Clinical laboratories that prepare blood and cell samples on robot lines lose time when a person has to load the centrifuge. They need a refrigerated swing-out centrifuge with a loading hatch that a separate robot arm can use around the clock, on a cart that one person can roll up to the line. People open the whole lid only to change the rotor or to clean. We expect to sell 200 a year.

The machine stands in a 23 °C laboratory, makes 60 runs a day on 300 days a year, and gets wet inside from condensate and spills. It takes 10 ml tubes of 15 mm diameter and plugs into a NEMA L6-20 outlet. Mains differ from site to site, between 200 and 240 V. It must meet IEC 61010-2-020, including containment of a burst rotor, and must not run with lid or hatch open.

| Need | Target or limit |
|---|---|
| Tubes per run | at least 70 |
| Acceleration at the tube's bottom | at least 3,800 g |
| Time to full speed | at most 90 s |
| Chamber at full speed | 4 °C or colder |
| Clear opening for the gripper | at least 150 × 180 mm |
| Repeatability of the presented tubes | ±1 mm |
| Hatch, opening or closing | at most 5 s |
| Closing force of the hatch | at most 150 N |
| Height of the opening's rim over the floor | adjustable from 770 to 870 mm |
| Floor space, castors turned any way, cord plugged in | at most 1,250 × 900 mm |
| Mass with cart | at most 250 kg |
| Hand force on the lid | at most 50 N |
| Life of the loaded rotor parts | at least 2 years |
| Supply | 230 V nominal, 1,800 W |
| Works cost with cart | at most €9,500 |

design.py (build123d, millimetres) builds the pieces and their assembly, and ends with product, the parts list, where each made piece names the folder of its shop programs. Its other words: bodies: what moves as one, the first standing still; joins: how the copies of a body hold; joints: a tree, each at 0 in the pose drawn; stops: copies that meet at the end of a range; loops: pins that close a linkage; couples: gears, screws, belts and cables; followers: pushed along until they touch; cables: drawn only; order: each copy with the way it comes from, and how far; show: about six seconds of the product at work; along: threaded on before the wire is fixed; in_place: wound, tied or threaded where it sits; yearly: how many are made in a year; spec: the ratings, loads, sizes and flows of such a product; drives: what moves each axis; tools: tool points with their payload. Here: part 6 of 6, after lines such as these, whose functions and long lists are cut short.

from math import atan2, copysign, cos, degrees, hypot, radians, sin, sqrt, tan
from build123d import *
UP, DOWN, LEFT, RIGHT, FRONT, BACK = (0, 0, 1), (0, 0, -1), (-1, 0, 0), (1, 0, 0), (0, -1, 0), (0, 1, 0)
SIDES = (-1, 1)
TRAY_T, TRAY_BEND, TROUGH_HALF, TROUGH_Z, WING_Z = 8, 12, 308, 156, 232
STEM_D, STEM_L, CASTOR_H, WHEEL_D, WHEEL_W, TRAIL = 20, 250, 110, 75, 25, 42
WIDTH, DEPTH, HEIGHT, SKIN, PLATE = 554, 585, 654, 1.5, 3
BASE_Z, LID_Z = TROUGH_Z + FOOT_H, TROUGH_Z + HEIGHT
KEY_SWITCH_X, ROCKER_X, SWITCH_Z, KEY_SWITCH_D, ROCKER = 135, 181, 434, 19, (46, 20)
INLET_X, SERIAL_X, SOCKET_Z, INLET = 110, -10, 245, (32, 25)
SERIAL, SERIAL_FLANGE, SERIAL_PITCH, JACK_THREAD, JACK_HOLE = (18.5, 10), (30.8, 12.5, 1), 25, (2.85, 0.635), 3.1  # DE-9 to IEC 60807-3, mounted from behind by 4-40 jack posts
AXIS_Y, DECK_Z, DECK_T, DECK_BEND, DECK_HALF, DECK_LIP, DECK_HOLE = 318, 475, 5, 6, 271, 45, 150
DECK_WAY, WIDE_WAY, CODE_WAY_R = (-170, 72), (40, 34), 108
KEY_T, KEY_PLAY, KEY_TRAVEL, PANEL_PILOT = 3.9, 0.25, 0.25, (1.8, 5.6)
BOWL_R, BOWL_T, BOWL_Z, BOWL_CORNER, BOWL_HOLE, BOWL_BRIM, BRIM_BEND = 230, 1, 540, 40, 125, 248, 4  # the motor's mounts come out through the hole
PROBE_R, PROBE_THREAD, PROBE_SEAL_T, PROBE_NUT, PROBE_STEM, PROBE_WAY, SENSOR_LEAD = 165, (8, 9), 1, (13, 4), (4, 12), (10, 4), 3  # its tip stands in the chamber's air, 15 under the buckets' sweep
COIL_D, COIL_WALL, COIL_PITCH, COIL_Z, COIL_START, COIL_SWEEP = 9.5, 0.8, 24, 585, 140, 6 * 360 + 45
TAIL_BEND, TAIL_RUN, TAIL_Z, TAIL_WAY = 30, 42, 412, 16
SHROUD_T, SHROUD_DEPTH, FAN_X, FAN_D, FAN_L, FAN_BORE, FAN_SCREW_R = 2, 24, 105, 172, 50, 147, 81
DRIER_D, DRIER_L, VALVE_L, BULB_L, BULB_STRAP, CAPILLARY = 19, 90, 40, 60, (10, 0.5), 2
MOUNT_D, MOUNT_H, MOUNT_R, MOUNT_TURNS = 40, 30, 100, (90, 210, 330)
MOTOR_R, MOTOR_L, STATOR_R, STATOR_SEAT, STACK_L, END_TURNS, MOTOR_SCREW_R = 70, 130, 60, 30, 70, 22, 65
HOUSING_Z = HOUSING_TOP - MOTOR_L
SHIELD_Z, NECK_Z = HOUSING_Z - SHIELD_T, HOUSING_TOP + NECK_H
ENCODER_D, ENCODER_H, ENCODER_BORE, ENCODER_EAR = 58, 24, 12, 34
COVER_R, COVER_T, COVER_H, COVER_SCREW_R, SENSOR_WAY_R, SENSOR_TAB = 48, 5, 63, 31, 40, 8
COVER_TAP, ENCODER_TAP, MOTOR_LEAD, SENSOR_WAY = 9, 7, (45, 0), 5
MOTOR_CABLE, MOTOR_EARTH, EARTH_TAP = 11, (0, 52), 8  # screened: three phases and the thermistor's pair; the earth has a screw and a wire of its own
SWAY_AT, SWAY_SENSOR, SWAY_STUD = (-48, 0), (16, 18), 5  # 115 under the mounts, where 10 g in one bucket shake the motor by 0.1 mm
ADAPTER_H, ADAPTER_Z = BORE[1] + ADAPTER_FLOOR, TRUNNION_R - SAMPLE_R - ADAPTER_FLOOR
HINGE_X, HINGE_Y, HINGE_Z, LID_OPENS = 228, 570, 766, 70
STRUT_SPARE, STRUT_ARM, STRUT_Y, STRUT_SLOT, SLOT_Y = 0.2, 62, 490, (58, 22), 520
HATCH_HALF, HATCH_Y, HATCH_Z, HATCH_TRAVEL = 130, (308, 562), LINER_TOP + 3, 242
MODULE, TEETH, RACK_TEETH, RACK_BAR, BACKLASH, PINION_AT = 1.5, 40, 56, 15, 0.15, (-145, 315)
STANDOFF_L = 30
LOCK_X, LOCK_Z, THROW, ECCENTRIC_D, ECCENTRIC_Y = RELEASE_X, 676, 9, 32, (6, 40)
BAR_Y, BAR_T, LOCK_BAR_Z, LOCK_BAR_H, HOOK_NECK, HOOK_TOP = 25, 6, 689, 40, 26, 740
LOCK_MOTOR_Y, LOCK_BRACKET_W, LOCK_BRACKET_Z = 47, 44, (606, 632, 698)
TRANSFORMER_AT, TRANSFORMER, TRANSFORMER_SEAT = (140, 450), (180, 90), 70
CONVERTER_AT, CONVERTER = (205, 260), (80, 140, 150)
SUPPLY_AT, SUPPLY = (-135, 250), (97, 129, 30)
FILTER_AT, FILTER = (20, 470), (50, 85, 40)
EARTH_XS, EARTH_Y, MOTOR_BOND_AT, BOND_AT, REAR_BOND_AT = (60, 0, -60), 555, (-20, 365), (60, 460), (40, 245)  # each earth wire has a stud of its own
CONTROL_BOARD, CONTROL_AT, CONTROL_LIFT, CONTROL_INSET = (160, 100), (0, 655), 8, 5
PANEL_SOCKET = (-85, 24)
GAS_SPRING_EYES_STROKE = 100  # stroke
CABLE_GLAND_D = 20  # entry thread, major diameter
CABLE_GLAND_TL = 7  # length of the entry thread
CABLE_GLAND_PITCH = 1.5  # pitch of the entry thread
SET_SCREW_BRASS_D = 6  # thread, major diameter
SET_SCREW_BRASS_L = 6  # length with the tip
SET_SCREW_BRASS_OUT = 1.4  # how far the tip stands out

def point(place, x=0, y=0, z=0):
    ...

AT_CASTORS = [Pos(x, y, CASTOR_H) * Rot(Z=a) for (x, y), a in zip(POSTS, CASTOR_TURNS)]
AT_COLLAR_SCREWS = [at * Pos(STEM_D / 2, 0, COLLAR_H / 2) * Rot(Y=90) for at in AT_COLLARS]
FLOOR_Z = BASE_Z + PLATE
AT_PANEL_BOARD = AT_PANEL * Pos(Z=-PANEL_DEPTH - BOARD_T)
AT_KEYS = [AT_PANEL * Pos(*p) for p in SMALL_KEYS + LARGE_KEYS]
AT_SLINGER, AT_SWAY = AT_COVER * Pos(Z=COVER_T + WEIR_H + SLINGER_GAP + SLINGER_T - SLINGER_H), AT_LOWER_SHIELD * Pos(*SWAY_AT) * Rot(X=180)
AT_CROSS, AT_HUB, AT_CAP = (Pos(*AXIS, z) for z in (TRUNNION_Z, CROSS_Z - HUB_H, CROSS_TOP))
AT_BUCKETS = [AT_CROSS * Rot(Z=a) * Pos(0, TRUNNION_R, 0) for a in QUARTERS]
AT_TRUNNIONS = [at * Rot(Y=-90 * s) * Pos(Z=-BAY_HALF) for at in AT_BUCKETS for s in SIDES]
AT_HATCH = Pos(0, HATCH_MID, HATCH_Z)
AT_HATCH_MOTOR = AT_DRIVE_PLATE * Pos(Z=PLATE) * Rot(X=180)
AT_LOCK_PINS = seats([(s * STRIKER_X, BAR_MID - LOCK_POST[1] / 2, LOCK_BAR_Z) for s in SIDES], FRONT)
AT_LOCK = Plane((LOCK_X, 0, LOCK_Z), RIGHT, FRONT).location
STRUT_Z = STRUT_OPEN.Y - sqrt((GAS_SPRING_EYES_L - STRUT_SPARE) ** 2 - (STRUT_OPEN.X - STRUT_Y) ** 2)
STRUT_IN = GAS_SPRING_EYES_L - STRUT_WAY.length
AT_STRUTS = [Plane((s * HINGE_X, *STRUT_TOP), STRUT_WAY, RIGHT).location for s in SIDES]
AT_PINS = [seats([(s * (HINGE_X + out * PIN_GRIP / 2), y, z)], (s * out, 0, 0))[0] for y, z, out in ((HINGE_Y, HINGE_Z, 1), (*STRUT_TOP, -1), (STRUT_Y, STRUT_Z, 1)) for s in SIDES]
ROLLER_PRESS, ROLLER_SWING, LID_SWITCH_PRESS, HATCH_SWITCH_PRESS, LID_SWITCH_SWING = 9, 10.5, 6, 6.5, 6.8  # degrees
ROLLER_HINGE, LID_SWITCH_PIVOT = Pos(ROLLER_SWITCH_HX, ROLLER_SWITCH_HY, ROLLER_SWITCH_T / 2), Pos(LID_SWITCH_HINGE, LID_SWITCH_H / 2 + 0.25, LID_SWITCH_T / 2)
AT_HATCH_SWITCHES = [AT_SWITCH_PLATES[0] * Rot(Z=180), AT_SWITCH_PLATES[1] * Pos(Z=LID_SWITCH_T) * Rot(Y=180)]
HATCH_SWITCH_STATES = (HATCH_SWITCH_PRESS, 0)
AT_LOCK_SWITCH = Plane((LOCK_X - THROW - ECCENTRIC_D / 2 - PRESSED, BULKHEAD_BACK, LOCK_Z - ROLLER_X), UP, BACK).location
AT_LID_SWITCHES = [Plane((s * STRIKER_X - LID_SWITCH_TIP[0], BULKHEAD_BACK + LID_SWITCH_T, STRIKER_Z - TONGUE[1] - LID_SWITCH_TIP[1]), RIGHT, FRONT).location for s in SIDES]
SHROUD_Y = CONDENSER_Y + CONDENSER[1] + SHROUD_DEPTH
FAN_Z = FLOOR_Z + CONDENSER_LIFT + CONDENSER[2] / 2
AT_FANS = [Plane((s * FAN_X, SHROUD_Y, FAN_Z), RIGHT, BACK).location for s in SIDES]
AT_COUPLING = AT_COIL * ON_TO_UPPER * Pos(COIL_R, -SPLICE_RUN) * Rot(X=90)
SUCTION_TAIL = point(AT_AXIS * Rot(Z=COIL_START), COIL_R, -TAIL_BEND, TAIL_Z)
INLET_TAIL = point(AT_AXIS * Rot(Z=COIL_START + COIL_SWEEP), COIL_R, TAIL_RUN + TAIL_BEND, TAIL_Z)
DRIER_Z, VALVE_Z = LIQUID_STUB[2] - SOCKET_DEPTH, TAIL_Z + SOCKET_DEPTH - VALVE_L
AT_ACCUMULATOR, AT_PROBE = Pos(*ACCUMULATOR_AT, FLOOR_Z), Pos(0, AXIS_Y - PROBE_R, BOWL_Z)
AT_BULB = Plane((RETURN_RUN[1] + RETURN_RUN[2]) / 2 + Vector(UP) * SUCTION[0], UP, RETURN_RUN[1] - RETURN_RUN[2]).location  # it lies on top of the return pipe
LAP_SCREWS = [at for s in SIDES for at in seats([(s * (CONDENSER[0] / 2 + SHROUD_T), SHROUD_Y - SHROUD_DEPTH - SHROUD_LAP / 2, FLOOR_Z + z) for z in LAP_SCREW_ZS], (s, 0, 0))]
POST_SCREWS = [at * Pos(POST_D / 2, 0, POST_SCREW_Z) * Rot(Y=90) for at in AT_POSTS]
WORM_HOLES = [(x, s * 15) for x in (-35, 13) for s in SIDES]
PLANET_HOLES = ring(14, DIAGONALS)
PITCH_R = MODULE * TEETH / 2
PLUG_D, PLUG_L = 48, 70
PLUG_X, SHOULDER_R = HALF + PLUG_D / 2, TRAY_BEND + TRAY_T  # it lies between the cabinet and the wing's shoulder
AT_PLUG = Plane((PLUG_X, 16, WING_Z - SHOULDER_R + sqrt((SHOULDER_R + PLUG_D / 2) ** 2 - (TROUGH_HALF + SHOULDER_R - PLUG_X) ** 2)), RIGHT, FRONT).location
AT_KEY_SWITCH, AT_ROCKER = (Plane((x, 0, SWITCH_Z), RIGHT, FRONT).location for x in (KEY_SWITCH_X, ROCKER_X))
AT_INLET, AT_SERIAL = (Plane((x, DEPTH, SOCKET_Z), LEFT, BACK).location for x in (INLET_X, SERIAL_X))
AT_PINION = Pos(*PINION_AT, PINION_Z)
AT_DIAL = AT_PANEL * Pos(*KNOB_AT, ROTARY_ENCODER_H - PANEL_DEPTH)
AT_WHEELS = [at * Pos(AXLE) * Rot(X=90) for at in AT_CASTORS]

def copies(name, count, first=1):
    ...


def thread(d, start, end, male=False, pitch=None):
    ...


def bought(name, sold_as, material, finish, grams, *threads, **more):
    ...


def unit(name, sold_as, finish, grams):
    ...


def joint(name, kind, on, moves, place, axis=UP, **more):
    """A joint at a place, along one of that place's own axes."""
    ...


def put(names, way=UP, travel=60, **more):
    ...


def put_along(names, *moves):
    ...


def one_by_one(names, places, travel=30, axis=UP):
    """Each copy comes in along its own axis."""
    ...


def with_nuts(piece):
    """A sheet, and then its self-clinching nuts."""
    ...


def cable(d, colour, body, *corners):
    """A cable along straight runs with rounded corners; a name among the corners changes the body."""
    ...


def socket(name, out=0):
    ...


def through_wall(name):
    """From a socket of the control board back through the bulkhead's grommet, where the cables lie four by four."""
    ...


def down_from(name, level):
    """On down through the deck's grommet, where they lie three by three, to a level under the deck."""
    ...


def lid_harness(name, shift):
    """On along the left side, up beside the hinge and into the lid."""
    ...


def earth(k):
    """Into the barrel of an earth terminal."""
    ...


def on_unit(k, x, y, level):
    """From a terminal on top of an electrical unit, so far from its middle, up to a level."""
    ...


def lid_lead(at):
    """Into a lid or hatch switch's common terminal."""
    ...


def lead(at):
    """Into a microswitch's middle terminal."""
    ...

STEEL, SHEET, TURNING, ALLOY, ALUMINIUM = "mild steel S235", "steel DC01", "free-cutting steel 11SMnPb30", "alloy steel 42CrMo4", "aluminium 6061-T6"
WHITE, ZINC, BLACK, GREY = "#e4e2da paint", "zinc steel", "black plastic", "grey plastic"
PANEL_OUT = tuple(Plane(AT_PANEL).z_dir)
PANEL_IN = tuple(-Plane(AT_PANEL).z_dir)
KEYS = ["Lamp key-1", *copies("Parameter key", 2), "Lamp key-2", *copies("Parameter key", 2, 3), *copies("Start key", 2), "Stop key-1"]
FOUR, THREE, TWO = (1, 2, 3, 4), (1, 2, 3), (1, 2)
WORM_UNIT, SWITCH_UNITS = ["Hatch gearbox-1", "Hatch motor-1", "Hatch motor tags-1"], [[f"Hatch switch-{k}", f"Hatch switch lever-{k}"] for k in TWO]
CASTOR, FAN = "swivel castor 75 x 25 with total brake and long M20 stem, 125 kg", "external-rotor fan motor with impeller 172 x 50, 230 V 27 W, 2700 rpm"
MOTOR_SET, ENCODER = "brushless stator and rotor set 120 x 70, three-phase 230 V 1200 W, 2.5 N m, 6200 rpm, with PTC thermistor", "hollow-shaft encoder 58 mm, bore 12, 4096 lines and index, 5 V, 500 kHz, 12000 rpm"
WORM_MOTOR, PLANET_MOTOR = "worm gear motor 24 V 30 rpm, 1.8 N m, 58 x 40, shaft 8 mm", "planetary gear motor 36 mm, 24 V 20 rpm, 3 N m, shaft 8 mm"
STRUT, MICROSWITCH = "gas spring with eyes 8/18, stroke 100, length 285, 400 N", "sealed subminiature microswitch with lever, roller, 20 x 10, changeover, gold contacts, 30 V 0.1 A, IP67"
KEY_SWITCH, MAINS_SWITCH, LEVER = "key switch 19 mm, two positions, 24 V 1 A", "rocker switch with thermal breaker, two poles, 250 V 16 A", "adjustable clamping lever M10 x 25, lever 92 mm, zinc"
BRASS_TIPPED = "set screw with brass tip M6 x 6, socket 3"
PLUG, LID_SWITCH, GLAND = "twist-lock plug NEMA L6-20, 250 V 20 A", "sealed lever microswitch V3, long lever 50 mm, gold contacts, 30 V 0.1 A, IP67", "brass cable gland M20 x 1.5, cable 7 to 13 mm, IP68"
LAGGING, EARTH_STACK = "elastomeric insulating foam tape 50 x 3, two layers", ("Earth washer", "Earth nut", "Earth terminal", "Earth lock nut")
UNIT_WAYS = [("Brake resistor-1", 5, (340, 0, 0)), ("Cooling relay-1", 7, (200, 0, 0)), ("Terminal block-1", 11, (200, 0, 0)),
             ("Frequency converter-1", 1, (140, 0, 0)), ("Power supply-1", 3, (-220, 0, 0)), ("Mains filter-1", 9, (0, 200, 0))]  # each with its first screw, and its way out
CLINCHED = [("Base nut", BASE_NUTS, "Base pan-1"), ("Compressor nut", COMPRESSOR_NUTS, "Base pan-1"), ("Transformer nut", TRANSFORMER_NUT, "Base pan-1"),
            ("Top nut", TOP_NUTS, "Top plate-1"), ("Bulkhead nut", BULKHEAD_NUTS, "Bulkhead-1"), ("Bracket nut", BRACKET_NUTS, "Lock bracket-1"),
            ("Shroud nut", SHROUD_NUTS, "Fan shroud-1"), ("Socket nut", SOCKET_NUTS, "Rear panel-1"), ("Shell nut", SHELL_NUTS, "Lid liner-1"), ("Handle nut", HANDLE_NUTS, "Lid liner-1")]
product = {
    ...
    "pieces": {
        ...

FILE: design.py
        **unit("Frequency converter", "frequency converter 230 V 1500 W with PFC, motor 7 A, 14 A peak, with encoder input to 500 kHz, PTC input, brake chopper, "
               "24 V inputs for two-channel safe torque off and safely limited speed, and safe speed contact", GREY, 1900),
        **unit("Power supply", "enclosed switching supply 230 V to 24 V, 4.5 A", "aluminium", 340),
        **unit("Brake resistor", "aluminium-clad brake resistor 100 ohm, 1 kW for 40 s, with thermal cut-out 180 C, 250 V 10 A", "aluminium", 330),
        **unit("Cooling relay", "solid-state relay 230 V 25 A with finger cover, control 3 to 32 V", "white plastic", 105),
        **unit("Mains filter", "mains filter 250 V 16 A", "nickel", 350), **unit("Terminal block", "finger-safe terminal block, 8 poles, 250 V 24 A", GREY, 60),
        **bought("Earth terminal", "crimp ring terminal M4", "copper", "tin", 1), **bought("Earth washer", "serrated lock washer DIN 6798 A 4.3", "spring steel", ZINC, 0.14),
        **bought("Mains inlet", "appliance inlet C20, 250 V 16 A", "PA6", BLACK, 25),
        **bought("Serial socket", "D-sub socket DE-9 with solder cups and 4-40 nuts", "steel", "nickel", 8,
                 *[thread(JACK_THREAD[0], (s * SERIAL_PITCH / 2, 0, 0), (s * SERIAL_PITCH / 2, 0, -5), pitch=JACK_THREAD[1]) for s in SIDES]),
        **bought("Jack post", "D-sub jack post 4-40", "brass", "nickel", 0.9, thread(JACK_THREAD[0], (0, 0, 0), (0, 0, -6), True, JACK_THREAD[1])),
        **bought("Cord connector", "cord connector C19, 250 V 16 A", "PVC", BLACK, 60), **bought("Plug body", PLUG, "PA6", BLACK, 90), **bought("Plug face", PLUG, "PA6", "#e6e0c8 plastic", 16),
        **bought("Plug blades", PLUG, "brass", "brass", 7),
        **bought("Board post", "hexagon standoff M3 x 8, male and female", "brass", "nickel", 1.5, thread(3, (0, 0, 0), (0, 0, -6), True), thread(3, (0, 0, CONTROL_LIFT), (0, 0, 2))),
        **bought("Microswitch", MICROSWITCH, "PBT", BLACK, 1.3), **bought("Switch lever", MICROSWITCH, "stainless steel 301", "stainless steel", 0.25), **bought("Switch terminals", MICROSWITCH, "brass", "silver-plated", 0.28),
        **bought("Lid switch", LID_SWITCH, "PBT", BLACK, 6.1), **bought("Lid switch lever", LID_SWITCH, "stainless steel 304", "stainless steel", 1),
        **bought("Hatch switch", LID_SWITCH, "PBT", BLACK, 6.1), **bought("Hatch switch lever", LID_SWITCH, "stainless steel 304", "stainless steel", 1),
        **bought("Motor mount", "rubber buffer mount 40 x 30 M8, two tapped holes", "rubber", "black rubber", 81, thread(8, (0, 0, 0), (0, 0, 8)), thread(8, (0, 0, MOUNT_H), (0, 0, MOUNT_H - 8))),
        **bought("Stator", MOTOR_SET, "laminated silicon steel", "copper", 4900), **bought("Armature", MOTOR_SET, "steel", "steel", 1650),
        **bought("Wave washer", "wave spring washer 51.6 x 43.5 x 0.6, 100 N", "spring steel", "steel", 2.85, flexible=True),
        **bought("Encoder body", ENCODER, "aluminium", BLACK, 170), **bought("Encoder hub", ENCODER, "steel", "steel", 55, thread(3, (12, 0, -ENCODER_H - 4), (6, 0, -ENCODER_H - 4))),
        **bought("Gland body", GLAND, "brass", "nickel", 27.6, thread(CABLE_GLAND_D, (0, 0, 0), (0, 0, -CABLE_GLAND_TL), True, CABLE_GLAND_PITCH)),
        **bought("Gland seal", GLAND, "rubber", "black rubber", 1.5), **bought("Gland nut", GLAND, "brass", "nickel", 18),
        **bought("Cover sleeve", "headed compression limiter M4, 6 x 5, head 9 x 0.8, stainless", "stainless steel 303", "stainless steel", 0.8),
        **bought("Rotor code sensor", "potted Hall sensor, 5 V", "PA6", BLACK, 6),
        **bought("Imbalance sensor", "sealed MEMS accelerometer 16 x 18 with M5 stud, 5 V, 10 g, analogue output", "stainless steel 303", "stainless steel", 18, thread(SWAY_STUD, (0, 0, 0), (0, 0, -5), True)),
        **bought("Lock motor", PLANET_MOTOR, "steel", "nickel", 380, *[thread(3, p, (*p[:2], -7)) for p in PLANET_HOLES]), **bought("Lock shaft", PLANET_MOTOR, "steel", "steel", 13),
        **bought("Lock pin", "grooved clevis pin 8 x 30", "steel", ZINC, 13), **bought("Shell shim", "self-adhesive nylon washer 4.3 x 12 x 0.5", "PA6", "white plastic", 0.06),
        **bought("Strut tube", STRUT, STEEL, "black paint", 108), **bought("Strut rod", STRUT, "steel", "chrome", 76), **bought("Clevis pin", "grooved clevis pin 8 x 35", "steel", ZINC, 15),
        **bought("Eye spacer", "round spacer M8 x 4.5, bore 8.4, outside 14, nylon", "PA6", "white plastic", 0.5), **bought("Ceiling spacer", "round spacer M4 x 10, bore 4.3, outside 8, nylon", "PA6", "white plastic", 0.4),
        **bought("Hatch stop", "round spacer M6 x 6, bore 6.4, outside 12, nylon", "PA6", "white plastic", 0.55), **bought("Sight glass", "toughened glass disc 20 x 3", "glass", "clear", 2.4),
        **bought("Port pane", "clear polycarbonate disc 20 x 10, hard coated", "PC", "clear", 3.8),
        **bought("Drive standoff", "hexagon standoff M4 x 30, tapped both ends", "brass", "nickel", 8, thread(4, (0, 0, 0), (0, 0, STANDOFF_L))),
        **bought("Hatch motor", WORM_MOTOR, "steel", "nickel", 160), **bought("Hatch motor tags", WORM_MOTOR, "brass", "brass", 0.22),
        **bought("Hatch gearbox", WORM_MOTOR, "zinc alloy", "zinc alloy", 230, *[thread(4, (*p, 0), (*p, -6)) for p in WORM_HOLES]), **bought("Hatch shaft", WORM_MOTOR, "steel", "steel", 18.7),
        **bought("Post cap", "tube end plug or cap, plug for tube dia. 50 x 1-2.5", "LDPE", "#e8e6de plastic", 11.2),
        **bought("Castor stem", CASTOR, "steel", ZINC, 680, thread(STEM_D, (0, 0, 0), (0, 0, STEM_L), True)), **bought("Castor fork", CASTOR, "steel", "#b4b4b0 zinc steel", 350),
        **bought("Castor brake", CASTOR, "PA6", "#b8b8b2 plastic", 20), **bought("Castor pedal", CASTOR, "PA6", "#b83a34 plastic", 20),
        **bought("Castor wheel", CASTOR, "PA6", "#55524a plastic", 80), **bought("Castor tyre", CASTOR, "PA6", "#b0a88e plastic", 40),
        **bought("Collar set screw", BRASS_TIPPED, "steel, 45H", "black steel", 0.62, thread(SET_SCREW_BRASS_D, (0, 0, SET_SCREW_BRASS_OUT), (0, 0, SET_SCREW_BRASS_L), True)),
        **bought("Collar screw tip", BRASS_TIPPED, "brass", "brass", 0.157),
        **bought("Lever stud", LEVER, "steel", "steel", 53.2, thread(10, (0, 0, 0), (0, 0, -25), True)), **bought("Clamp lever", LEVER, "zinc die casting", "black paint", 145),
    },
    "bodies": {
        "frame": [],
        "spindle": ["Spindle shaft-1", "Armature-1", "Lower bearing inner-1", "Upper bearing inner-1", "Encoder hub-1", "Encoder set screw-1", "Slinger-1", "Drive dog-1", "Rotor cross-1", "Rotor hub-1", "Hub cap-1",
                    "Clamp nut-1", *copies("Hub screw", 4), *copies("Code magnet", 3), *copies("Trunnion", 8)],
        **{f"bucket {k}": [f"Bucket-{k}", f"Adapter-{k}", f"Adapter stem-{k}"] for k in FOUR},
        "lid": ["Lid liner-1", "Lid shell-1", "Drive hood-1", "Lid insulation-1", "Handle bar-1", "Hatch seal-1", "Drive plate-1", *WORM_UNIT, *copies("Hinge cheek", 4), *copies("Striker", 2),
                *copies("Striker pin", 2), *copies("Striker screw", 4), *copies("Shell screw", 4), *copies("Handle block", 2), *copies("Handle washer", 2), *copies("Handle screw", 2),
                *copies("Hatch guide", 2), *copies("Hatch keeper", 2), *copies("Guide screw", 16), "Lid ceiling-1", *copies("Ceiling spacer", 8), *copies("Ceiling screw", 8), *copies("Switch plate", 2), *copies("Switch plate screw", 4),
                *copies("Hatch stop", 2), *copies("Stop screw", 2), *copies("Drive standoff", 4), *copies("Standoff screw", 8), *copies("Hatch motor screw", 4), *copies("Hatch switch", 2), *copies("Switch screw", 4),
                *copies("Clevis pin", 4), *copies("Pin clip", 4), *copies("Eye spacer", 4), *copies("Shell nut", 4), *copies("Shell shim", 4), *copies("Handle nut", 2)],
        "hatch": ["Hatch plate-1", "Hatch cover-1", "Port boss-1", "Port pane-1", "Sight port-1", "Sight glass-1", "Hatch rack-1", *copies("Hatch insulation", 2), *copies("Rack screw", 3)],
        "pinion": ["Hatch pinion-1", "Hatch shaft-1", "Pinion set screw-1"],
        "eccentric": ["Lock eccentric-1", "Lock shaft-1", "Eccentric set screw-1"],
        "lock bar": ["Lock bar-1"],
        **{f"strut {k}": [f"Strut tube-{k}"] for k in TWO}, **{f"strut rod {k}": [f"Strut rod-{k}"] for k in TWO}, **{f"fan {k}": [f"Fan impeller-{k}"] for k in TWO},
        **{f"switch {k}": [f"Hatch switch lever-{k}"] for k in TWO}, "switch 3": ["Switch lever-1"], **{f"lid switch {k}": [f"Lid switch lever-{k}"] for k in TWO},
        **{f"key {k}": [name, f"Tact button-{k}"] for k, name in enumerate(KEYS, 1)},
        "knob": ["Knob-1", "Dial shaft-1"], "mode key": ["Key-1", "Key ring-1", "Spare key-1"], "rocker": ["Mains rocker-1"], "plug": ["Plug body-1", "Plug face-1", "Plug blades-1"],
        **{f"castor {k}": [f"Castor fork-{k}", f"Castor brake-{k}", f"Castor pedal-{k}"] for k in FOUR}, **{f"wheel {k}": [f"Castor wheel-{k}", f"Castor tyre-{k}"] for k in FOUR},
    },
    "joins": [
        *[[f"Column-{k}", other, "weld"] for k in FOUR for other in ("Base pan-1", "Motor deck-1")], ["Guard ring-1", "Motor deck-1", "weld"],  # MAG fillets
        *[[f"Ring lug-{k}", "Guard ring-1", "weld"] for k in FOUR], *[[f"Strut lug-{k}", "Motor deck-1", "weld"] for k in FOUR], *[[f"Lock post-{k}", "Motor deck-1", "weld"] for k in TWO],
        ["Bowl collar-1", "Bowl-1", "weld"], ["Port boss-1", "Hatch plate-1", "weld"],  # by TIG, tight all round: the collar from inside, the boss from above
        *[[f"Hinge cheek-{k}", "Lid liner-1", "weld"] for k in FOUR], ["Drive hood-1", "Lid shell-1", "weld"],  # the hood by TIG, ground flush
        *[[f"Post boss-{k}", "Cart tray-1", "weld"] for k in FOUR], ["Clamp plate-1", "Cart tray-1", "weld"],
        # The pipes are brazed with a torch, not soft soldered
        *[[a, b, "solder"] for a, b in (("Compressor-1", "Discharge pipe-1"), ("Discharge pipe-1", "Condenser-1"), ("Condenser-1", "Filter drier-1"), ("Filter drier-1", "Liquid pipe-1"),
                                        ("Liquid pipe-1", "Expansion valve-1"), ("Expansion valve-1", "Inlet coil-1"), ("Inlet coil-1", "Coil coupling-1"), ("Coil coupling-1", "Evaporator coil-1"),
                                        ("Evaporator coil-1", "Return pipe-1"), ("Return pipe-1", "Accumulator-1"), ("Accumulator-1", "Suction pipe-1"), ("Suction pipe-1", "Compressor-1"))],
        ["Evaporator coil-1", "Bowl-1", "solder"], ["Inlet coil-1", "Bowl-1", "solder"], ["Bowl-1", "Insulation-1", "glue"], ["Rim gasket-1", "Top plate-1", "glue"],
        ["Insulation-1", "Guard ring-1", "glue"], ["Suction lagging-1", "Suction pipe-1", "glue"], ["Inlet lagging-1", "Inlet coil-1", "glue"],
        ["Return lagging-1", "Return pipe-1", "glue"], ["Accumulator lagging-1", "Accumulator-1", "glue"], ["Bulb strap-1", "Return pipe-1", "clamp"], ["Bulb strap-1", "Valve bulb-1", "clamp"],
        ["Bellows insulation-1", "Bellows-1", "glue"], ["Bellows clip-1", "Bellows-1", "clamp"], ["Bellows-1", "Bowl collar-1", "clamp"],
        ["Bellows-1", "Motor cover-1", "press"], ["Cord connector-1", "Mains inlet-1", "press"],  # the one is stretched on, the other plugged in by hand
        ["Stator-1", "Motor housing-1", "press"], ["Slinger-1", "Spindle shaft-1", "press"], ["Armature-1", "Spindle shaft-1", "glue"], ["Drive dog-1", "Spindle shaft-1", "press"],
        ["Lower bearing inner-1", "Spindle shaft-1", "press"], ["Upper bearing inner-1", "Spindle shaft-1", "press"],
        *[[f"Trunnion-{k}", "Rotor cross-1", "press"] for k in range(1, 9)], *[[f"Code magnet-{k}", "Rotor hub-1", "glue"] for k in THREE], *[[f"Adapter-{k}", f"Bucket-{k}", "rests"] for k in FOUR],
        *[[name, "Fascia-1", "glue"] for name in (*copies("Skirt block", 2), *copies("Cheek block", 2), "Panel bezel-1")], ["Panel film-1", "Panel bezel-1", "glue"], ["Panel overlay-1", "Panel film-1", "glue"],
        *[[name, "Panel board-1", "solder"] for name in (*copies("Tact switch", 9), "Display-1", "Dial encoder-1")], ["Knob-1", "Dial shaft-1", "press"],
        ["Key ring-1", "Key-1", "linked"], ["Spare key-1", "Key ring-1", "linked"], ["Mains switch-1", "Grille-1", "snap"],
        ["Deck grommet-1", "Motor deck-1", "snap"], ["Sensor grommet-1", "Motor deck-1", "snap"], ["Probe grommet-1", "Motor deck-1", "snap"], ["Grommet-1", "Top plate-1", "snap"], ["Bulkhead grommet-1", "Bulkhead-1", "snap"],
        *[[f"Striker pin-{k}", f"Striker-{k}", "press"] for k in TWO], *[[f"Pin clip-{k}", f"Clevis pin-{k}", "snap"] for k in range(1, 7)],
        *[[f"Lock pin clip-{k}", f"Lock pin-{k}", "snap"] for k in TWO], ["Port pane-1", "Port boss-1", "glue"], ["Sight port-1", "Port boss-1", "glue"],  # both sealed with silicone
        ["Lid insulation-1", "Lid liner-1", "glue"], ["Hatch seal-1", "Lid liner-1", "glue"], ["Sight glass-1", "Sight port-1", "glue"], ["Sight port-1", "Hatch cover-1", "glue"],
        *[[f"Shell shim-{k}", "Lid liner-1", "glue"] for k in FOUR], ["Hatch insulation-1", "Hatch plate-1", "glue"], ["Hatch insulation-2", "Hatch insulation-1", "glue"], ["Hatch cover-1", "Hatch insulation-2", "glue"],
        *[[nut, sheet, "press"] for name, places, sheet in CLINCHED for nut in copies(name, len(places))],
        *[[f"Post cap-{k}", f"Post-{k}", "press"] for k in FOUR], *[[f"Foot-{k}", "Cart tray-1", "rests"] for k in FOUR],
    ],
    "joints": [
        joint("spindle", "hinge", "frame", "spindle", AT_CROSS),
        *[joint(f"bucket {k}", "hinge", "spindle", f"bucket {k}", at, RIGHT, range=[0, 90], holds_by="load", lifts_off=True) for k, at in enumerate(AT_BUCKETS, 1)],
        joint("lock", "hinge", "frame", "eccentric", AT_LOCK * Pos(Z=-BAR_Y), range=[0, 180]),
        joint("lock bar", "slide", "frame", "lock bar", Pos(0, BAR_Y, LOCK_BAR_Z), RIGHT, range=[0, 2 * THROW]),
        joint("lid", "hinge", "frame", "lid", Pos(0, HINGE_Y, HINGE_Z), LEFT, range=[0, LID_OPENS], after={"lock": 180}, holds_by=["Strut tube-1", "Strut rod-1"]),
        *[joint(f"strut {k}", "hinge", "lid", f"strut {k}", at) for k, at in enumerate(AT_STRUTS, 1)],
        *[joint(f"strut rod {k}", "slide", f"strut {k}", f"strut rod {k}", at, RIGHT, range=[STRUT_IN - GAS_SPRING_EYES_STROKE, STRUT_IN]) for k, at in enumerate(AT_STRUTS, 1)],
        joint("hatch", "slide", "lid", "hatch", AT_HATCH, FRONT, range=[0, HATCH_TRAVEL]),
        joint("pinion", "hinge", "lid", "pinion", AT_PINION, DOWN),
        *[joint(f"fan {k}", "hinge", "frame", f"fan {k}", at) for k, at in enumerate(AT_FANS, 1)],
        *[joint(f"switch {k}", "hinge", "lid", f"switch {k}", at * LID_SWITCH_PIVOT, DOWN, range=[-pressed, LID_SWITCH_SWING - pressed]) for k, at, pressed in zip(TWO, AT_HATCH_SWITCHES, HATCH_SWITCH_STATES)],
        joint("switch 3", "hinge", "frame", "switch 3", AT_LOCK_SWITCH * ROLLER_HINGE, DOWN, range=[-ROLLER_PRESS, ROLLER_SWING - ROLLER_PRESS]),
        *[joint(f"lid switch {k}", "hinge", "frame", f"lid switch {k}", at * LID_SWITCH_PIVOT, DOWN, range=[-LID_SWITCH_PRESS, LID_SWITCH_SWING - LID_SWITCH_PRESS]) for k, at in enumerate(AT_LID_SWITCHES, 1)],
        *[joint(f"key {k}", "slide", "frame", f"key {k}", at, DOWN, range=[0, KEY_TRAVEL], holds_by=[f"Tact button-{k}", f"Tact switch-{k}"]) for k, at in enumerate(AT_KEYS, 1)],
        joint("knob", "hinge", "frame", "knob", AT_DIAL),
        joint("mode key", "hinge", "frame", "mode key", AT_KEY_SWITCH, range=[-45, 0], holds_by=["Key-1", "Key switch-1"]),
        joint("rocker", "hinge", "frame", "rocker", AT_ROCKER, FRONT, range=[0, 14], holds_by=["Mains rocker-1", "Mains switch-1"]),
        joint("plug", "hinge", "frame", "plug", AT_PLUG * Pos(Z=-PLUG_L), slack=True),
        *[joint(f"castor {k}", "hinge", "frame", f"castor {k}", at) for k, at in enumerate(AT_CASTORS, 1)],
        *[joint(f"wheel {k}", "hinge", f"castor {k}", f"wheel {k}", at) for k, at in enumerate(AT_WHEELS, 1)],
    ],
    "loops": [
        {"between": ["lock bar", "eccentric"], "type": "slot", "at": (LOCK_X - THROW, BAR_Y, LOCK_Z), "axis": BACK, "along": UP},
        *[{"between": [f"strut rod {k}", "frame"], "at": (s * HINGE_X, STRUT_Y, STRUT_Z), "axis": RIGHT} for k, s in enumerate(SIDES, 1)],
    ],
    "couples": [{"follows": "pinion", "drive": "hatch", "ratio": degrees(1 / PITCH_R), "between": ["Hatch pinion-1", "Hatch rack-1"]}],
    "followers": [
        *[{"joint": f"switch {k}", "between": [f"Hatch switch lever-{k}", "Hatch plate-1"], "toward": -1} for k in TWO],
        {"joint": "switch 3", "between": ["Switch lever-1", "Lock eccentric-1"], "toward": -1},
        *[{"joint": f"lid switch {k}", "between": [f"Lid switch lever-{k}", f"Striker-{k}"], "toward": -1} for k in TWO],
    ],
    "stops": [
        {"joint": "hatch", "at": 0, "between": ["Hatch plate-1", "Hatch stop-1"]}, {"joint": "hatch", "at": HATCH_TRAVEL, "between": ["Hatch plate-1", "Hatch stop-2"]},
        {"joint": "lid", "at": 0, "between": ["Lid liner-1", "Rim gasket-1"]}, {"joint": "lid", "at": LID_OPENS, "between": ["Hinge cheek-1", "Hinge block-1"]},
    ],
    "drives": [
        {"joint": "spindle", "by": ["Stator-1", "Armature-1"], "rated": 2.5, "peak": 5, "speed": 6200 * 6, "brake": False},  # this rotor's code limits it to 4250 rpm
        {"joint": "hatch", "by": ["Hatch gearbox-1", "Hatch shaft-1"], "rated": 55, "peak": 75, "speed": 75, "brake": False},  # the peak is its driver's limit; the worm locks itself, and holds the hatch
        {"joint": "lock", "by": ["Lock motor-1", "Lock shaft-1"], "rated": 3, "peak": 6, "speed": 120, "brake": False},  # it locks as far as its switch, and unlocks by a timed half turn
        *[{"joint": f"fan {k}", "by": [f"Fan frame-{k}", f"Fan impeller-{k}"], "rated": 0.05, "peak": 0.07, "speed": 2700 * 6, "brake": False} for k in TWO],
    ],
    "tools": [{"on": f"Adapter-{k}", "at": point(at, z=ADAPTER_Z + ADAPTER_H), "payload_kg": 0.35} for k, at in enumerate(AT_BUCKETS, 1)],
    # Mains, 200 to 240 V, 8 A: cord, inlet and filter (16 A), front switch with breaker (16 A), transformer (2500 VA, thermal fuse; its taps give 230 V), terminal block.
    #   From the block: converter 5 A; relay (25 A) to the compressor, 2.5 A; the two fans, which always run, 0.25 A; the 24 V supply, 0.25 A. That is 8 A at 230 V and 9.2 A at 200 V.
    #   The converter limits what it draws to 1150 W: 14 A and 5 N m reach the stator to 1800 rpm, and less above. 4250 rpm take 590 W. It reads the stator's thermistor.
    #   Its live core runs through the brake resistor's thermal cut-out, which so ends the heating if the chopper fails.
    #   Earth: inlet, rear panel, grille and the screw on the motor's lower shield each to a stud of its own on the base; compressor and fans by a core of their cables; the side panels by their screws' bare seats.
    # 24 V 4.5 A: control board, whose transistor works the cooling relay, and whose two H-bridges feed the lock motor (1.4 A) and the hatch motor (0.74 A).
    #   The bridges get their 24 V through a relay that the converter's safe speed contact holds only under 20 rpm, so neither lid nor hatch opens on a running rotor.
    #   The processor reads that rail back, and the hatch's current: if this rises before the end switch, the hatch runs back. At the switch the bridge shorts the motor, and so brakes it.
    # The five microswitches get 24 V through a fuse of 100 mA, carry 4 to 25 mA, and are wired to the converter's 24 V safety inputs; the processor only reads them, through dividers.
    #   Torque: one channel through the left lid switch and the locked switch, the other through the right lid switch. With either open the motor has none.
    #   Full speed: on from the first channel, through the hatch-open switch at rest and the hatch-shut switch pressed. Without it the rotor can only index, at 20 rpm.
    #   The processor locks only when both lid switches have closed, and starts no run if one stayed closed while the other opened.
    # 5 V 1 A, from the control board: panel board, rotor code sensor, imbalance sensor, chamber probe, key switch, serial port. The converter feeds the encoder.
    # No two of the control board's sockets take the same plug.
    # The imbalance sensor rests at 2.5 V; a swing over its limit, or a broken wire, brakes the rotor. So does the stop key, and the mains switch cuts every drive.
    "cables": [
        cable(9, "black rubber", "frame", point(AT_INLET, z=60), (INLET_X, 700, SOCKET_Z), (330, 690, WING_Z + 14), (340, 500, WING_Z + 6), (402, 430, WING_Z + 6), (366, 300, WING_Z + 6),
              (PLUG_X, 215, WING_Z + 14), point(AT_PLUG, z=-PLUG_L - 60), "plug", point(AT_PLUG, z=-PLUG_L)),
        cable(6, "black rubber", "frame", point(AT_INLET, z=-26), (INLET_X, 535, SOCKET_Z), (20, 550, SOCKET_Z - 25), (20, 512.5, 220)),
        cable(3, "green plastic", "frame", point(AT_INLET, 0, -8, -26), (INLET_X, 540, SOCKET_Z - 8), (INLET_X + 10, EARTH_Y, FLOOR_Z + 12), *earth(0)),
        cable(3, "green plastic", "frame", *earth(5)[::-1], (78, EARTH_Y + 12, 290), (38, EARTH_Y, 270), *earth(1)),
        cable(3, "green plastic", "frame", *earth(4)[::-1], (98, 130, 450), (98, 400, 430), (-22, EARTH_Y, 400), *earth(2)),
        cable(3, "green plastic", "frame", *earth(6)[::-1], (55, 385, 300), *earth(3)),
        cable(CAPILLARY, "copper", "frame", *[point(AT_BULB, CAPILLARY, 0, BULB_L / 2 + out) for out in (0, 20)], (-180, 340, 405), (-170, INLET_TAIL[1], VALVE_Z + VALVE_L / 2), (INLET_TAIL[0] + 28, INLET_TAIL[1], VALVE_Z + VALVE_L / 2)),
        cable(6, "black rubber", "frame", (20, 440, FLOOR_Z + FILTER[2]), (20, 440, 420), (170, 400, SWITCH_Z), (ROCKER_X - 10, 150, SWITCH_Z), (ROCKER_X - 10, 32, SWITCH_Z)),
        cable(6, "black rubber", "frame", (ROCKER_X + 10, 32, SWITCH_Z), (ROCKER_X + 10, 440, SWITCH_Z), (ROCKER_X + 10, 440, FLOOR_Z + TRANSFORMER[1])),
        cable(6, "black rubber", "frame", (140, 360, 245), (140, 317, 260), *on_unit(5, 0, 37, 260)[::-1]),
        cable(6, "black rubber", "frame", *on_unit(5, 0, 20, 270), (165, 300, 270)),
        cable(5, "black rubber", "frame", *on_unit(5, 0, 5, 250), *on_unit(2, 0, -30, 250)[::-1]),
        cable(5, "black rubber", "frame", *on_unit(5, 0, -10, 270), *on_unit(1, 0, 45, 270)[::-1]),
        cable(5, "black rubber", "frame", *on_unit(5, 0, -25, 260), *on_unit(3, 10, 20, 260)[::-1]),
        cable(5, "black rubber", "frame", *on_unit(3, -10, 20, 285), (10, 240, 285), (10, 455, 270), (-27.5, 455, 270)),
        *[cable(4, "black rubber", "frame", *on_unit(5, 5 * s, -38, FAN_Z), (s * FAN_X, 195, FAN_Z), (s * FAN_X, SHROUD_Y + FAN_L, FAN_Z)) for s in SIDES],
        cable(MOTOR_CABLE, "orange plastic", "frame", (165, 290, 305), (125, 290, 305), (MOTOR_LEAD[0], AXIS_Y, 290), (MOTOR_LEAD[0], AXIS_Y, HOUSING_Z + STATOR_SEAT - END_TURNS)),
        cable(4, "white plastic", "frame", (165, 195, 245), *on_unit(2, 0, -70, 245)[::-1]),
        cable(4, GREY, "frame", (0, AXIS_Y - ENCODER_D / 2, SHIELD_Z - 14), (0, 230, SHIELD_Z - 14), (120, 220, 325), (165, 220, 325)),
        cable(4, "red plastic", "frame", *down_from("supply", 440), (-150, 200, 430), (-150, 200, FLOOR_Z + SUPPLY[2])),
        *[cable(4, GREY, "frame", *down_from(name, 440), (-160, 150, 440), (x, 210, 410), (x, 210, FLOOR_Z + CONVERTER[2])) for name, x in (("converter", 185), ("standstill", 205))],
        cable(4, GREY, "frame", *down_from("relay", 445), (-160, 160, 445), *on_unit(3, 0, -20, 400)[::-1]),
        cable(4, GREY, "frame", *down_from("serial", 450), (-100, 200, 450), (-95, 340, 400), (SERIAL_X, 530, 400), (SERIAL_X, 530, SOCKET_Z), point(AT_SERIAL, z=-SKIN - 8)),
        cable(4, GREY, "frame", *down_from("key", 440), (KEY_SWITCH_X, 80, SWITCH_Z), (KEY_SWITCH_X, 36, SWITCH_Z)),
        cable(SENSOR_LEAD, GREY, "frame", *down_from("probe", 450), (0, AXIS_Y - PROBE_R, 450), point(AT_PROBE, z=PROBE_SEAL_T - PROBE_THREAD[1])),
        cable(4, GREY, "frame", *down_from("imbalance", 445), (-100, 200, 440), (-100, 260, 315), point(AT_SWAY, z=58), point(AT_SWAY, z=SWAY_SENSOR[1])),
        cable(SENSOR_LEAD, GREY, "frame", *down_from("code", 445), *[(0, AXIS_Y - r, z) for r, z in ((CODE_WAY_R, 445), (CODE_WAY_R, BOWL_Z - 11), (SENSOR_WAY_R, BOWL_Z - 11), (SENSOR_WAY_R, NECK_Z + COVER_T))]),
        cable(4, GREY, "frame", socket("panel"), socket("panel", 40), (-50, -52, 630), (-85, -28, 630), point(AT_PANEL_BOARD, *PANEL_SOCKET, -35), point(AT_PANEL_BOARD, *PANEL_SOCKET)),
        cable(4, GREY, "frame", *through_wall("lock motor"), (120, 42, 630), (LOCK_X, 160, LOCK_Z), (LOCK_X, LOCK_MOTOR_Y + 78, LOCK_Z)),
        cable(4, GREY, "frame", *through_wall("locked"), (130, 20, 660), *lead(AT_LOCK_SWITCH)),
        cable(4, GREY, "frame", *through_wall("left lid"), (-200, 58, 630), *lid_lead(AT_LID_SWITCHES[0])),
        cable(4, GREY, "frame", *through_wall("right lid"), (80, 35, 620), *lid_lead(AT_LID_SWITCHES[1])),
        cable(4, GREY, "frame", *lid_harness("hatch motor", -4), (-200, 440, HINGE_Z + 8), (-262, 410, HINGE_Z + 8), (-262, PINION_AT[1] + 10, HINGE_Z + 20), point(AT_HATCH_MOTOR, -100, -10.4, -16.5)),

        cable(4, GREY, "frame", *lid_harness("hatch shut", 0), (-155, 530, LID_Z - 12), (-140, 575, LID_Z - 12), (100, 575, LID_Z - 12), *lid_lead(AT_HATCH_SWITCHES[0])),
        cable(4, GREY, "frame", *lid_harness("hatch open", 4), (-190, 450, HINGE_Z), (-215, 400, HINGE_Z), (-215, 70, HINGE_Z), (-120, 46, HINGE_Z), (160, 46, HINGE_Z), *lid_lead(AT_HATCH_SWITCHES[1])),
    ],
    # Set screws, the screws of rotor, motor, mounts and lock, and those that pass the liner go in with thread locker, unless they are bought with a patch.
    # The shaft with its armature, and the rotor on a cone mandrel, are each balanced to G 2.5 in two planes, by spot drilling the armature's end rings and the forks' webs.
    # Buckets and adapters go in sets that weigh alike within 0.5 g. Each rotor is proved loaded at 5400 rpm in a pit, and crack tested.
    # The hatch's end switches are set to trip 2.3 before its stops. The lock's journal is greased, and must turn freely when the bracket's screws are tight.
    "order": [
        {"group": "cart", "steps": [
            put("Cart tray-1"), put([*copies("Post boss", 4), "Clamp plate-1"]),
            *[step for k in FOUR for step in ({"group": f"castor {k}", "steps": [put([f"Castor {n}-{k}" for n in ("stem", "fork", "brake", "pedal", "wheel", "tyre")]), put(f"Stem collar-{k}", UP, 260)]}, put(f"@castor {k}", DOWN, 240))],
            *one_by_one([[f"Collar set screw-{k}", f"Collar screw tip-{k}"] for k in FOUR], AT_COLLAR_SCREWS),
            put(copies("Jam nut", 4), UP, 110), put(copies("Post", 4), UP, 140), *one_by_one(copies("Post screw", 4), POST_SCREWS), put(copies("Post cap", 4)),
        ]},
        {"group": "motor", "steps": [
            put("Motor housing-1"), put("Stator-1", UP, 140), put("Stator set screw-1", RIGHT, 20), put("Lower shield-1", DOWN), put(copies("Shield screw", 4, 5), DOWN),
            {"group": "shaft", "steps": [
                put("Spindle shaft-1"), put("Armature-1", DOWN, 160), put(["Lower bearing inner-1", "Lower bearing outer-1"], DOWN),
            ]},
            put("@shaft", UP, 200), put("Upper shield-1", UP, 220), put(copies("Shield screw", 4)),
            put(["Upper bearing inner-1", "Upper bearing outer-1"], UP, 130), put("Wave washer-1", UP, 120), put("Motor cover-1", UP, 140), put(copies("Cover sleeve", 4)), put(copies("Cover screw", 4)),
            put("Rotor code sensor-1"), put("Sensor screw-1"),
            put("Slinger-1", UP, 110), put("Drive dog-1", RIGHT, 50),  # pressed with the shaft's nose on a V-block
            put("Imbalance sensor-1", DOWN, 30),
            put(["Gland body-1", "Gland seal-1", "Gland nut-1"], DOWN, 30), *[put(name, DOWN, 30) for name in ("Earth washer-7", "Earth terminal-7", "Motor earth screw-1")],
            put(["Encoder body-1", "Encoder hub-1"], DOWN), put(copies("Encoder screw", 2), DOWN), put("Encoder set screw-1", RIGHT),
        ]},
        {"group": "lock wall", "steps": [
            *with_nuts("Bulkhead-1"), put("Bulkhead grommet-1", BACK, 20), put(copies("Board post", 4), FRONT), put("Control board-1", FRONT), put(copies("Board screw", 4), FRONT),
            put(["Microswitch-1", "Switch lever-1", "Switch terminals-1"], BACK), *[put([f"Lid switch-{k}", f"Lid switch lever-{k}"], BACK) for k in TWO], put(copies("Switch guard", 2), BACK),
            put([*copies("Lock switch screw", 2), *copies("Lid switch screw", 4)], BACK),
        ]},
        {"group": "rotor", "steps": [
            put("Rotor cross-1"), *one_by_one(copies("Trunnion", 8), AT_TRUNNIONS), put("Rotor hub-1", DOWN), put(copies("Code magnet", 3), DOWN), put("Clamp nut-1"), put("Hub cap-1"), put(copies("Hub screw", 4)),
        ]},
        {"group": "hatch", "steps": [
            put("Hatch plate-1"), put("Port boss-1"), put("Port pane-1", DOWN), put("Hatch insulation-1"), put("Hatch insulation-2"), put("Hatch cover-1"), put("Sight port-1"), put("Sight glass-1"),
            put("Hatch rack-1"), put(copies("Rack screw", 3)),
        ]},
        {"group": "liner", "steps": [
            *with_nuts("Lid liner-1"), put(copies("Hinge cheek", 4)), put(copies("Shell shim", 4), BACK, 20),
            *[step for k in TWO for step in ({"group": f"striker {k}", "steps": [put(f"Striker-{k}"), put(f"Striker pin-{k}", FRONT)]}, put(f"@striker {k}", DOWN))], put(copies("Striker screw", 4)),
            put("Hatch seal-1"), put(copies("Hatch stop", 2)), put(copies("Stop screw", 2)), put("@hatch"), put("Hatch guide-1", LEFT, 20), put("Hatch guide-2", RIGHT, 20),
            put(copies("Hatch keeper", 2)), put(copies("Guide screw", 16)), put(copies("Switch plate", 2)), put(copies("Switch plate screw", 4)),
            put_along(SWITCH_UNITS[0], (0, 6, 0), (0, 0, 60)), put(SWITCH_UNITS[1]), put(copies("Switch screw", 4)),
            put(copies("Drive standoff", 4)), put(copies("Standoff screw", 4, 5), DOWN),
            {"group": "hatch drive", "steps": [
                put("Drive plate-1"), put([*WORM_UNIT, "Hatch shaft-1"]), put(copies("Hatch motor screw", 4), DOWN), put("Hatch pinion-1", DOWN), put("Pinion set screw-1", RIGHT),
            ]},
            put("@hatch drive"), put(copies("Standoff screw", 4)),
            put("Lid insulation-1", DOWN), put(copies("Ceiling spacer", 8), DOWN), put("Lid ceiling-1", DOWN), put(copies("Ceiling screw", 8), DOWN),
        ]},
        {"group": "fascia", "steps": [
            put("Fascia-1"), put([*copies("Skirt block", 2), *copies("Cheek block", 2)], BACK),
            {"group": "panel", "steps": [
                put("Panel bezel-1"), put("Panel film-1", PANEL_OUT), put("Panel overlay-1", PANEL_OUT), put(KEYS, PANEL_IN),
                {"group": "panel board", "steps": [
                    put("Panel board-1"), *[put([f"Tact switch-{k}", f"Tact button-{k}"], PANEL_OUT) for k in range(1, 10)], put("Display-1", PANEL_OUT), put(["Dial encoder-1", "Dial shaft-1"], PANEL_OUT),
                ]},
                put("@panel board", PANEL_IN), put(copies("Panel screw", 5), PANEL_IN), put("Knob-1", PANEL_OUT),
            ]},
            put("@panel", PANEL_OUT),
        ]},
        {"group": "centrifuge", "steps": [
            *with_nuts("Base pan-1"), put(copies("Column", 4)), put("Motor deck-1"), put("Guard ring-1"), put([*copies("Strut lug", 4), *copies("Lock post", 2)], UP, 300), put(copies("Ring lug", 4)),
            put(copies("Foot", 4), DOWN), put(copies("Foot nut", 4), UP, 30), put("Clamp block-1", DOWN), put_along(copies("Clamp screw", 2), (0, 0, 50), (0, -160, 0)), put("Clamp rod-1", FRONT, 140),
            put_along("Compressor-1", (40, 0, 30), (0, 260, 0)), put_along(copies("Compressor screw", 2), (0, 0, 40), (-80, 0, 0)), put_along(copies("Compressor screw", 2, 3), (0, 0, 40), (30, 0, 0), (0, 200, 0)),
            {"group": "fans", "steps": [*with_nuts("Fan shroud-1"), *[put([f"Fan frame-{k}", f"Fan impeller-{k}"], BACK) for k in TWO], put(copies("Fan screw", 8), BACK),
                                        put("Condenser-1", FRONT), *one_by_one(copies("Shroud side screw", 4), LAP_SCREWS)]},
            put_along("@fans", (0, 0, 30), (0, -160, 0)), put(copies("Shroud screw", 4), DOWN), put(copies("Condenser screw", 4), DOWN),
            put_along("Filter drier-1", (0, 0, 15), (-80, 0, 0)), put_along("Liquid pipe-1", (0, 0, 15), (-80, 0, 0)), put_along("Expansion valve-1", (0, 0, 15), (-80, 0, 0)),
            put_along("Discharge pipe-1", (0, 0, 15), (-160, 0, 0)),
            *[put_along(names, (0, 0, 50), out) for name, k, out in UNIT_WAYS for names in (name, copies("Unit screw", 2, k))],
            put_along("Transformer-1", (0, 0, 30), (0, 260, 0)), put_along("Transformer screw-1", (0, 0, 110), (0, 160, 0)),
            put(copies("Earth screw", 4), DOWN), *[put(copies(name, 3), UP, 30) for name in EARTH_STACK], *[put(f"{name}-4", UP, 580) for name in EARTH_STACK],
            put_along("Accumulator-1", (0, 0, 45), (-100, 0, 0)), put("Accumulator nut-1", DOWN, 30), put_along("Suction pipe-1", (0, 0, 15), (0, 280, 0)), put_along("Return pipe-1", (0, 0, 15), (-140, 0, 0)),
            put(["Sensor grommet-1", "Probe grommet-1"], UP, 300),
            {"group": "coil", "steps": [put("Inlet coil-1"), *[put_along(name, tuple(12 * Plane(AT_COUPLING).z_dir), (0, 0, -340)) for name in ("Coil coupling-1", "Evaporator coil-1")]]},
            {"group": "bowl", "steps": [put("Bowl-1"), put("Bowl collar-1", UP, 220), put("@coil", DOWN, 220), put("Probe seal-1", UP, 220), put("Chamber probe-1", UP, 220), put("Probe nut-1", DOWN)]},
            put("@bowl", UP, 360), {"put": ["Insulation-1"], "in_place": "poured"},
            put_along("Valve bulb-1", (0, 0, 15), (-120, 0, 0)), {"put": ["Bulb strap-1"], "in_place": "wound"},
            *[{"put": names, "in_place": "wound"} for names in (["Accumulator lagging-1"], ["Suction lagging-1", "Return lagging-1", "Inlet lagging-1"])],
            put(copies("Motor mount", 3), UP, 300), put(copies("Lower mount screw", 3), DOWN, 30), put("Motor flange-1", UP, 300), put(copies("Mount washer", 3), UP, 260), put(copies("Upper mount screw", 3), UP, 260),
            put("@motor", UP, 450), put(copies("Motor screw", 6), UP, 260),
            put("Lock bar-1", UP, 110), put(copies("Lock pin", 2), FRONT, 40), *one_by_one(copies("Lock pin clip", 2), AT_LOCK_PINS, 20, LEFT),
            put("Deck grommet-1", UP, 30), put("@lock wall", FRONT, 160), put(copies("Bulkhead screw", 4), FRONT),
            {"group": "bellows", "steps": [put("Bellows-1"), put("Bellows insulation-1", DOWN)]}, put("@bellows", UP, 220), put("Bellows clip-1", UP, 220),
            *[put([f"Strut tube-{k}", f"Strut rod-{k}"], UP, 260) for k in TWO], put(copies("Eye spacer", 4, 5), BACK, 30), *one_by_one(copies("Clevis pin", 2, 5), AT_PINS[4:], 35), *one_by_one(copies("Pin clip", 2, 5), AT_PINS[4:], 20, LEFT),
            {"group": "top", "steps": [*with_nuts("Top plate-1"), put(copies("Hinge block", 2)), put(copies("Hinge doubler", 2), DOWN), put(copies("Hinge screw", 4), DOWN), put("Grommet-1", UP, 20)]},
            put("@top", UP, 80), put([*copies("Lug screw", 4), *copies("Top screw", 3)]), put("Rim gasket-1"),
            put("@rotor", UP, 160), put(copies("Bucket", 4), UP, 190),
            *[step for k in FOUR for step in ({"group": f"adapter {k}", "steps": [put(f"Adapter-{k}"), put(f"Adapter stem-{k}")]}, put(f"@adapter {k}", UP, 180))],
            # The struts' upper pins go in once the lid is hinged and stands on its stop, where the struts are free; the steps have it shut
            put("@liner", UP, 90, aside={"Lock bar-1": (2 * THROW, 0, 0)}), put(copies("Eye spacer", 4), UP, 30), *one_by_one(copies("Clevis pin", 4), AT_PINS[:4], 35), *one_by_one(copies("Pin clip", 4), AT_PINS[:4], 20, LEFT),
            {"group": "lock drive", "steps": [
                *with_nuts("Lock bracket-1"), put(["Lock motor-1", "Lock shaft-1"], BACK), put(copies("Lock motor screw", 4), FRONT), put("Lock eccentric-1", FRONT), put("Eccentric set screw-1"),
            ]},
            put_along("@lock drive", (0, 31, 0), (110, 0, 0)), put(copies("Bracket screw", 2), FRONT),
            {"group": "shell", "steps": [put("Lid shell-1"), put("Drive hood-1")]}, put("@shell", UP, 80), put(copies("Shell screw", 4), BACK),
            {"group": "handle", "steps": [put("Handle bar-1"), put("Handle block-1", LEFT), put("Handle block-2", RIGHT)]}, put("@handle", FRONT),
            put(copies("Handle washer", 2), FRONT, 70), put(copies("Handle screw", 2), FRONT, 70),
            {"group": "grille", "steps": [
                put("Grille-1"), put(["Mains switch-1", "Mains rocker-1"], FRONT), put(["Key switch-1", "Key-1"], FRONT), put("Key switch nut-1", BACK),
                put("Spare key-1", FRONT), {"put": ["Key ring-1"], "in_place": "opened"}, put("Earth screw-5", FRONT), *[put(f"{name}-5", BACK) for name in EARTH_STACK],
            ]},
            put("@grille", FRONT), put([*copies("Grille screw", 4), *copies("Grille top screw", 2)], FRONT), put("@fascia", FRONT, 90),
            *[put_along(f"Fascia screw-{k}", (0, 15, 0), (0, 0, -8), (70 * s, 0, 0)) for k, s in zip(FOUR, SIDES * 2)],
            {"group": "rear", "steps": [
                *with_nuts("Rear panel-1"), put("Mains inlet-1", BACK), put("Serial socket-1", FRONT), put([*copies("Socket screw", 2), *copies("Jack post", 2)], BACK),
                put("Earth screw-6", BACK), *[put(f"{name}-6", FRONT) for name in EARTH_STACK],
            ]},
            put("@rear", BACK), put(copies("Rear screw", 8), BACK),
            *[step for k, first, out in ((1, 1, LEFT), (2, 9, RIGHT)) for step in (
                {"group": f"side {k}", "steps": [put(f"Side rail-{k}"), put([f"Side panel-{k}", f"Lower side panel-{k}"], out), put(copies("Seam screw", 8, first), out)]},
                put(f"@side {k}", out), put(copies("Side screw", 8, first), out))],
        ]},
        put("@cart"), put("@centrifuge", UP, 320), put(["Lever stud-1", "Clamp lever-1"], FRONT), put("Cord connector-1", BACK), put(["Plug body-1", "Plug face-1", "Plug blades-1"]),
    ],
    "show": [
        {"move": {"hatch": HATCH_TRAVEL}, "seconds": 1}, {"move": {"spindle": 90}, "seconds": 0.6}, {"move": {"spindle": 180}, "seconds": 0.6}, {"move": {"hatch": 0}, "seconds": 0.8},
        {"move": {"spindle": 900, "fan 1": 1440, "fan 2": 1440, **{f"bucket {k}": 90 for k in FOUR}}, "seconds": 1.2}, {"move": {"spindle": 1440, **{f"bucket {k}": 0 for k in FOUR}}, "seconds": 1},
        {"move": {"lock": 180}, "seconds": 0.5}, {"move": {"lid": LID_OPENS}, "seconds": 1.2},
    ],
    "spec": {"grams": 221000, "volts": 230, "watts": 1800,
             "flows": [{"of": "refrigerant R452A", "bar": 20, "in": (*INLET_TAIL[:2], TAIL_Z + 2), "out": (*SUCTION_TAIL[:2], TAIL_Z + 2), "bore": COIL_D - 2 * COIL_WALL - 0.5}]},
}
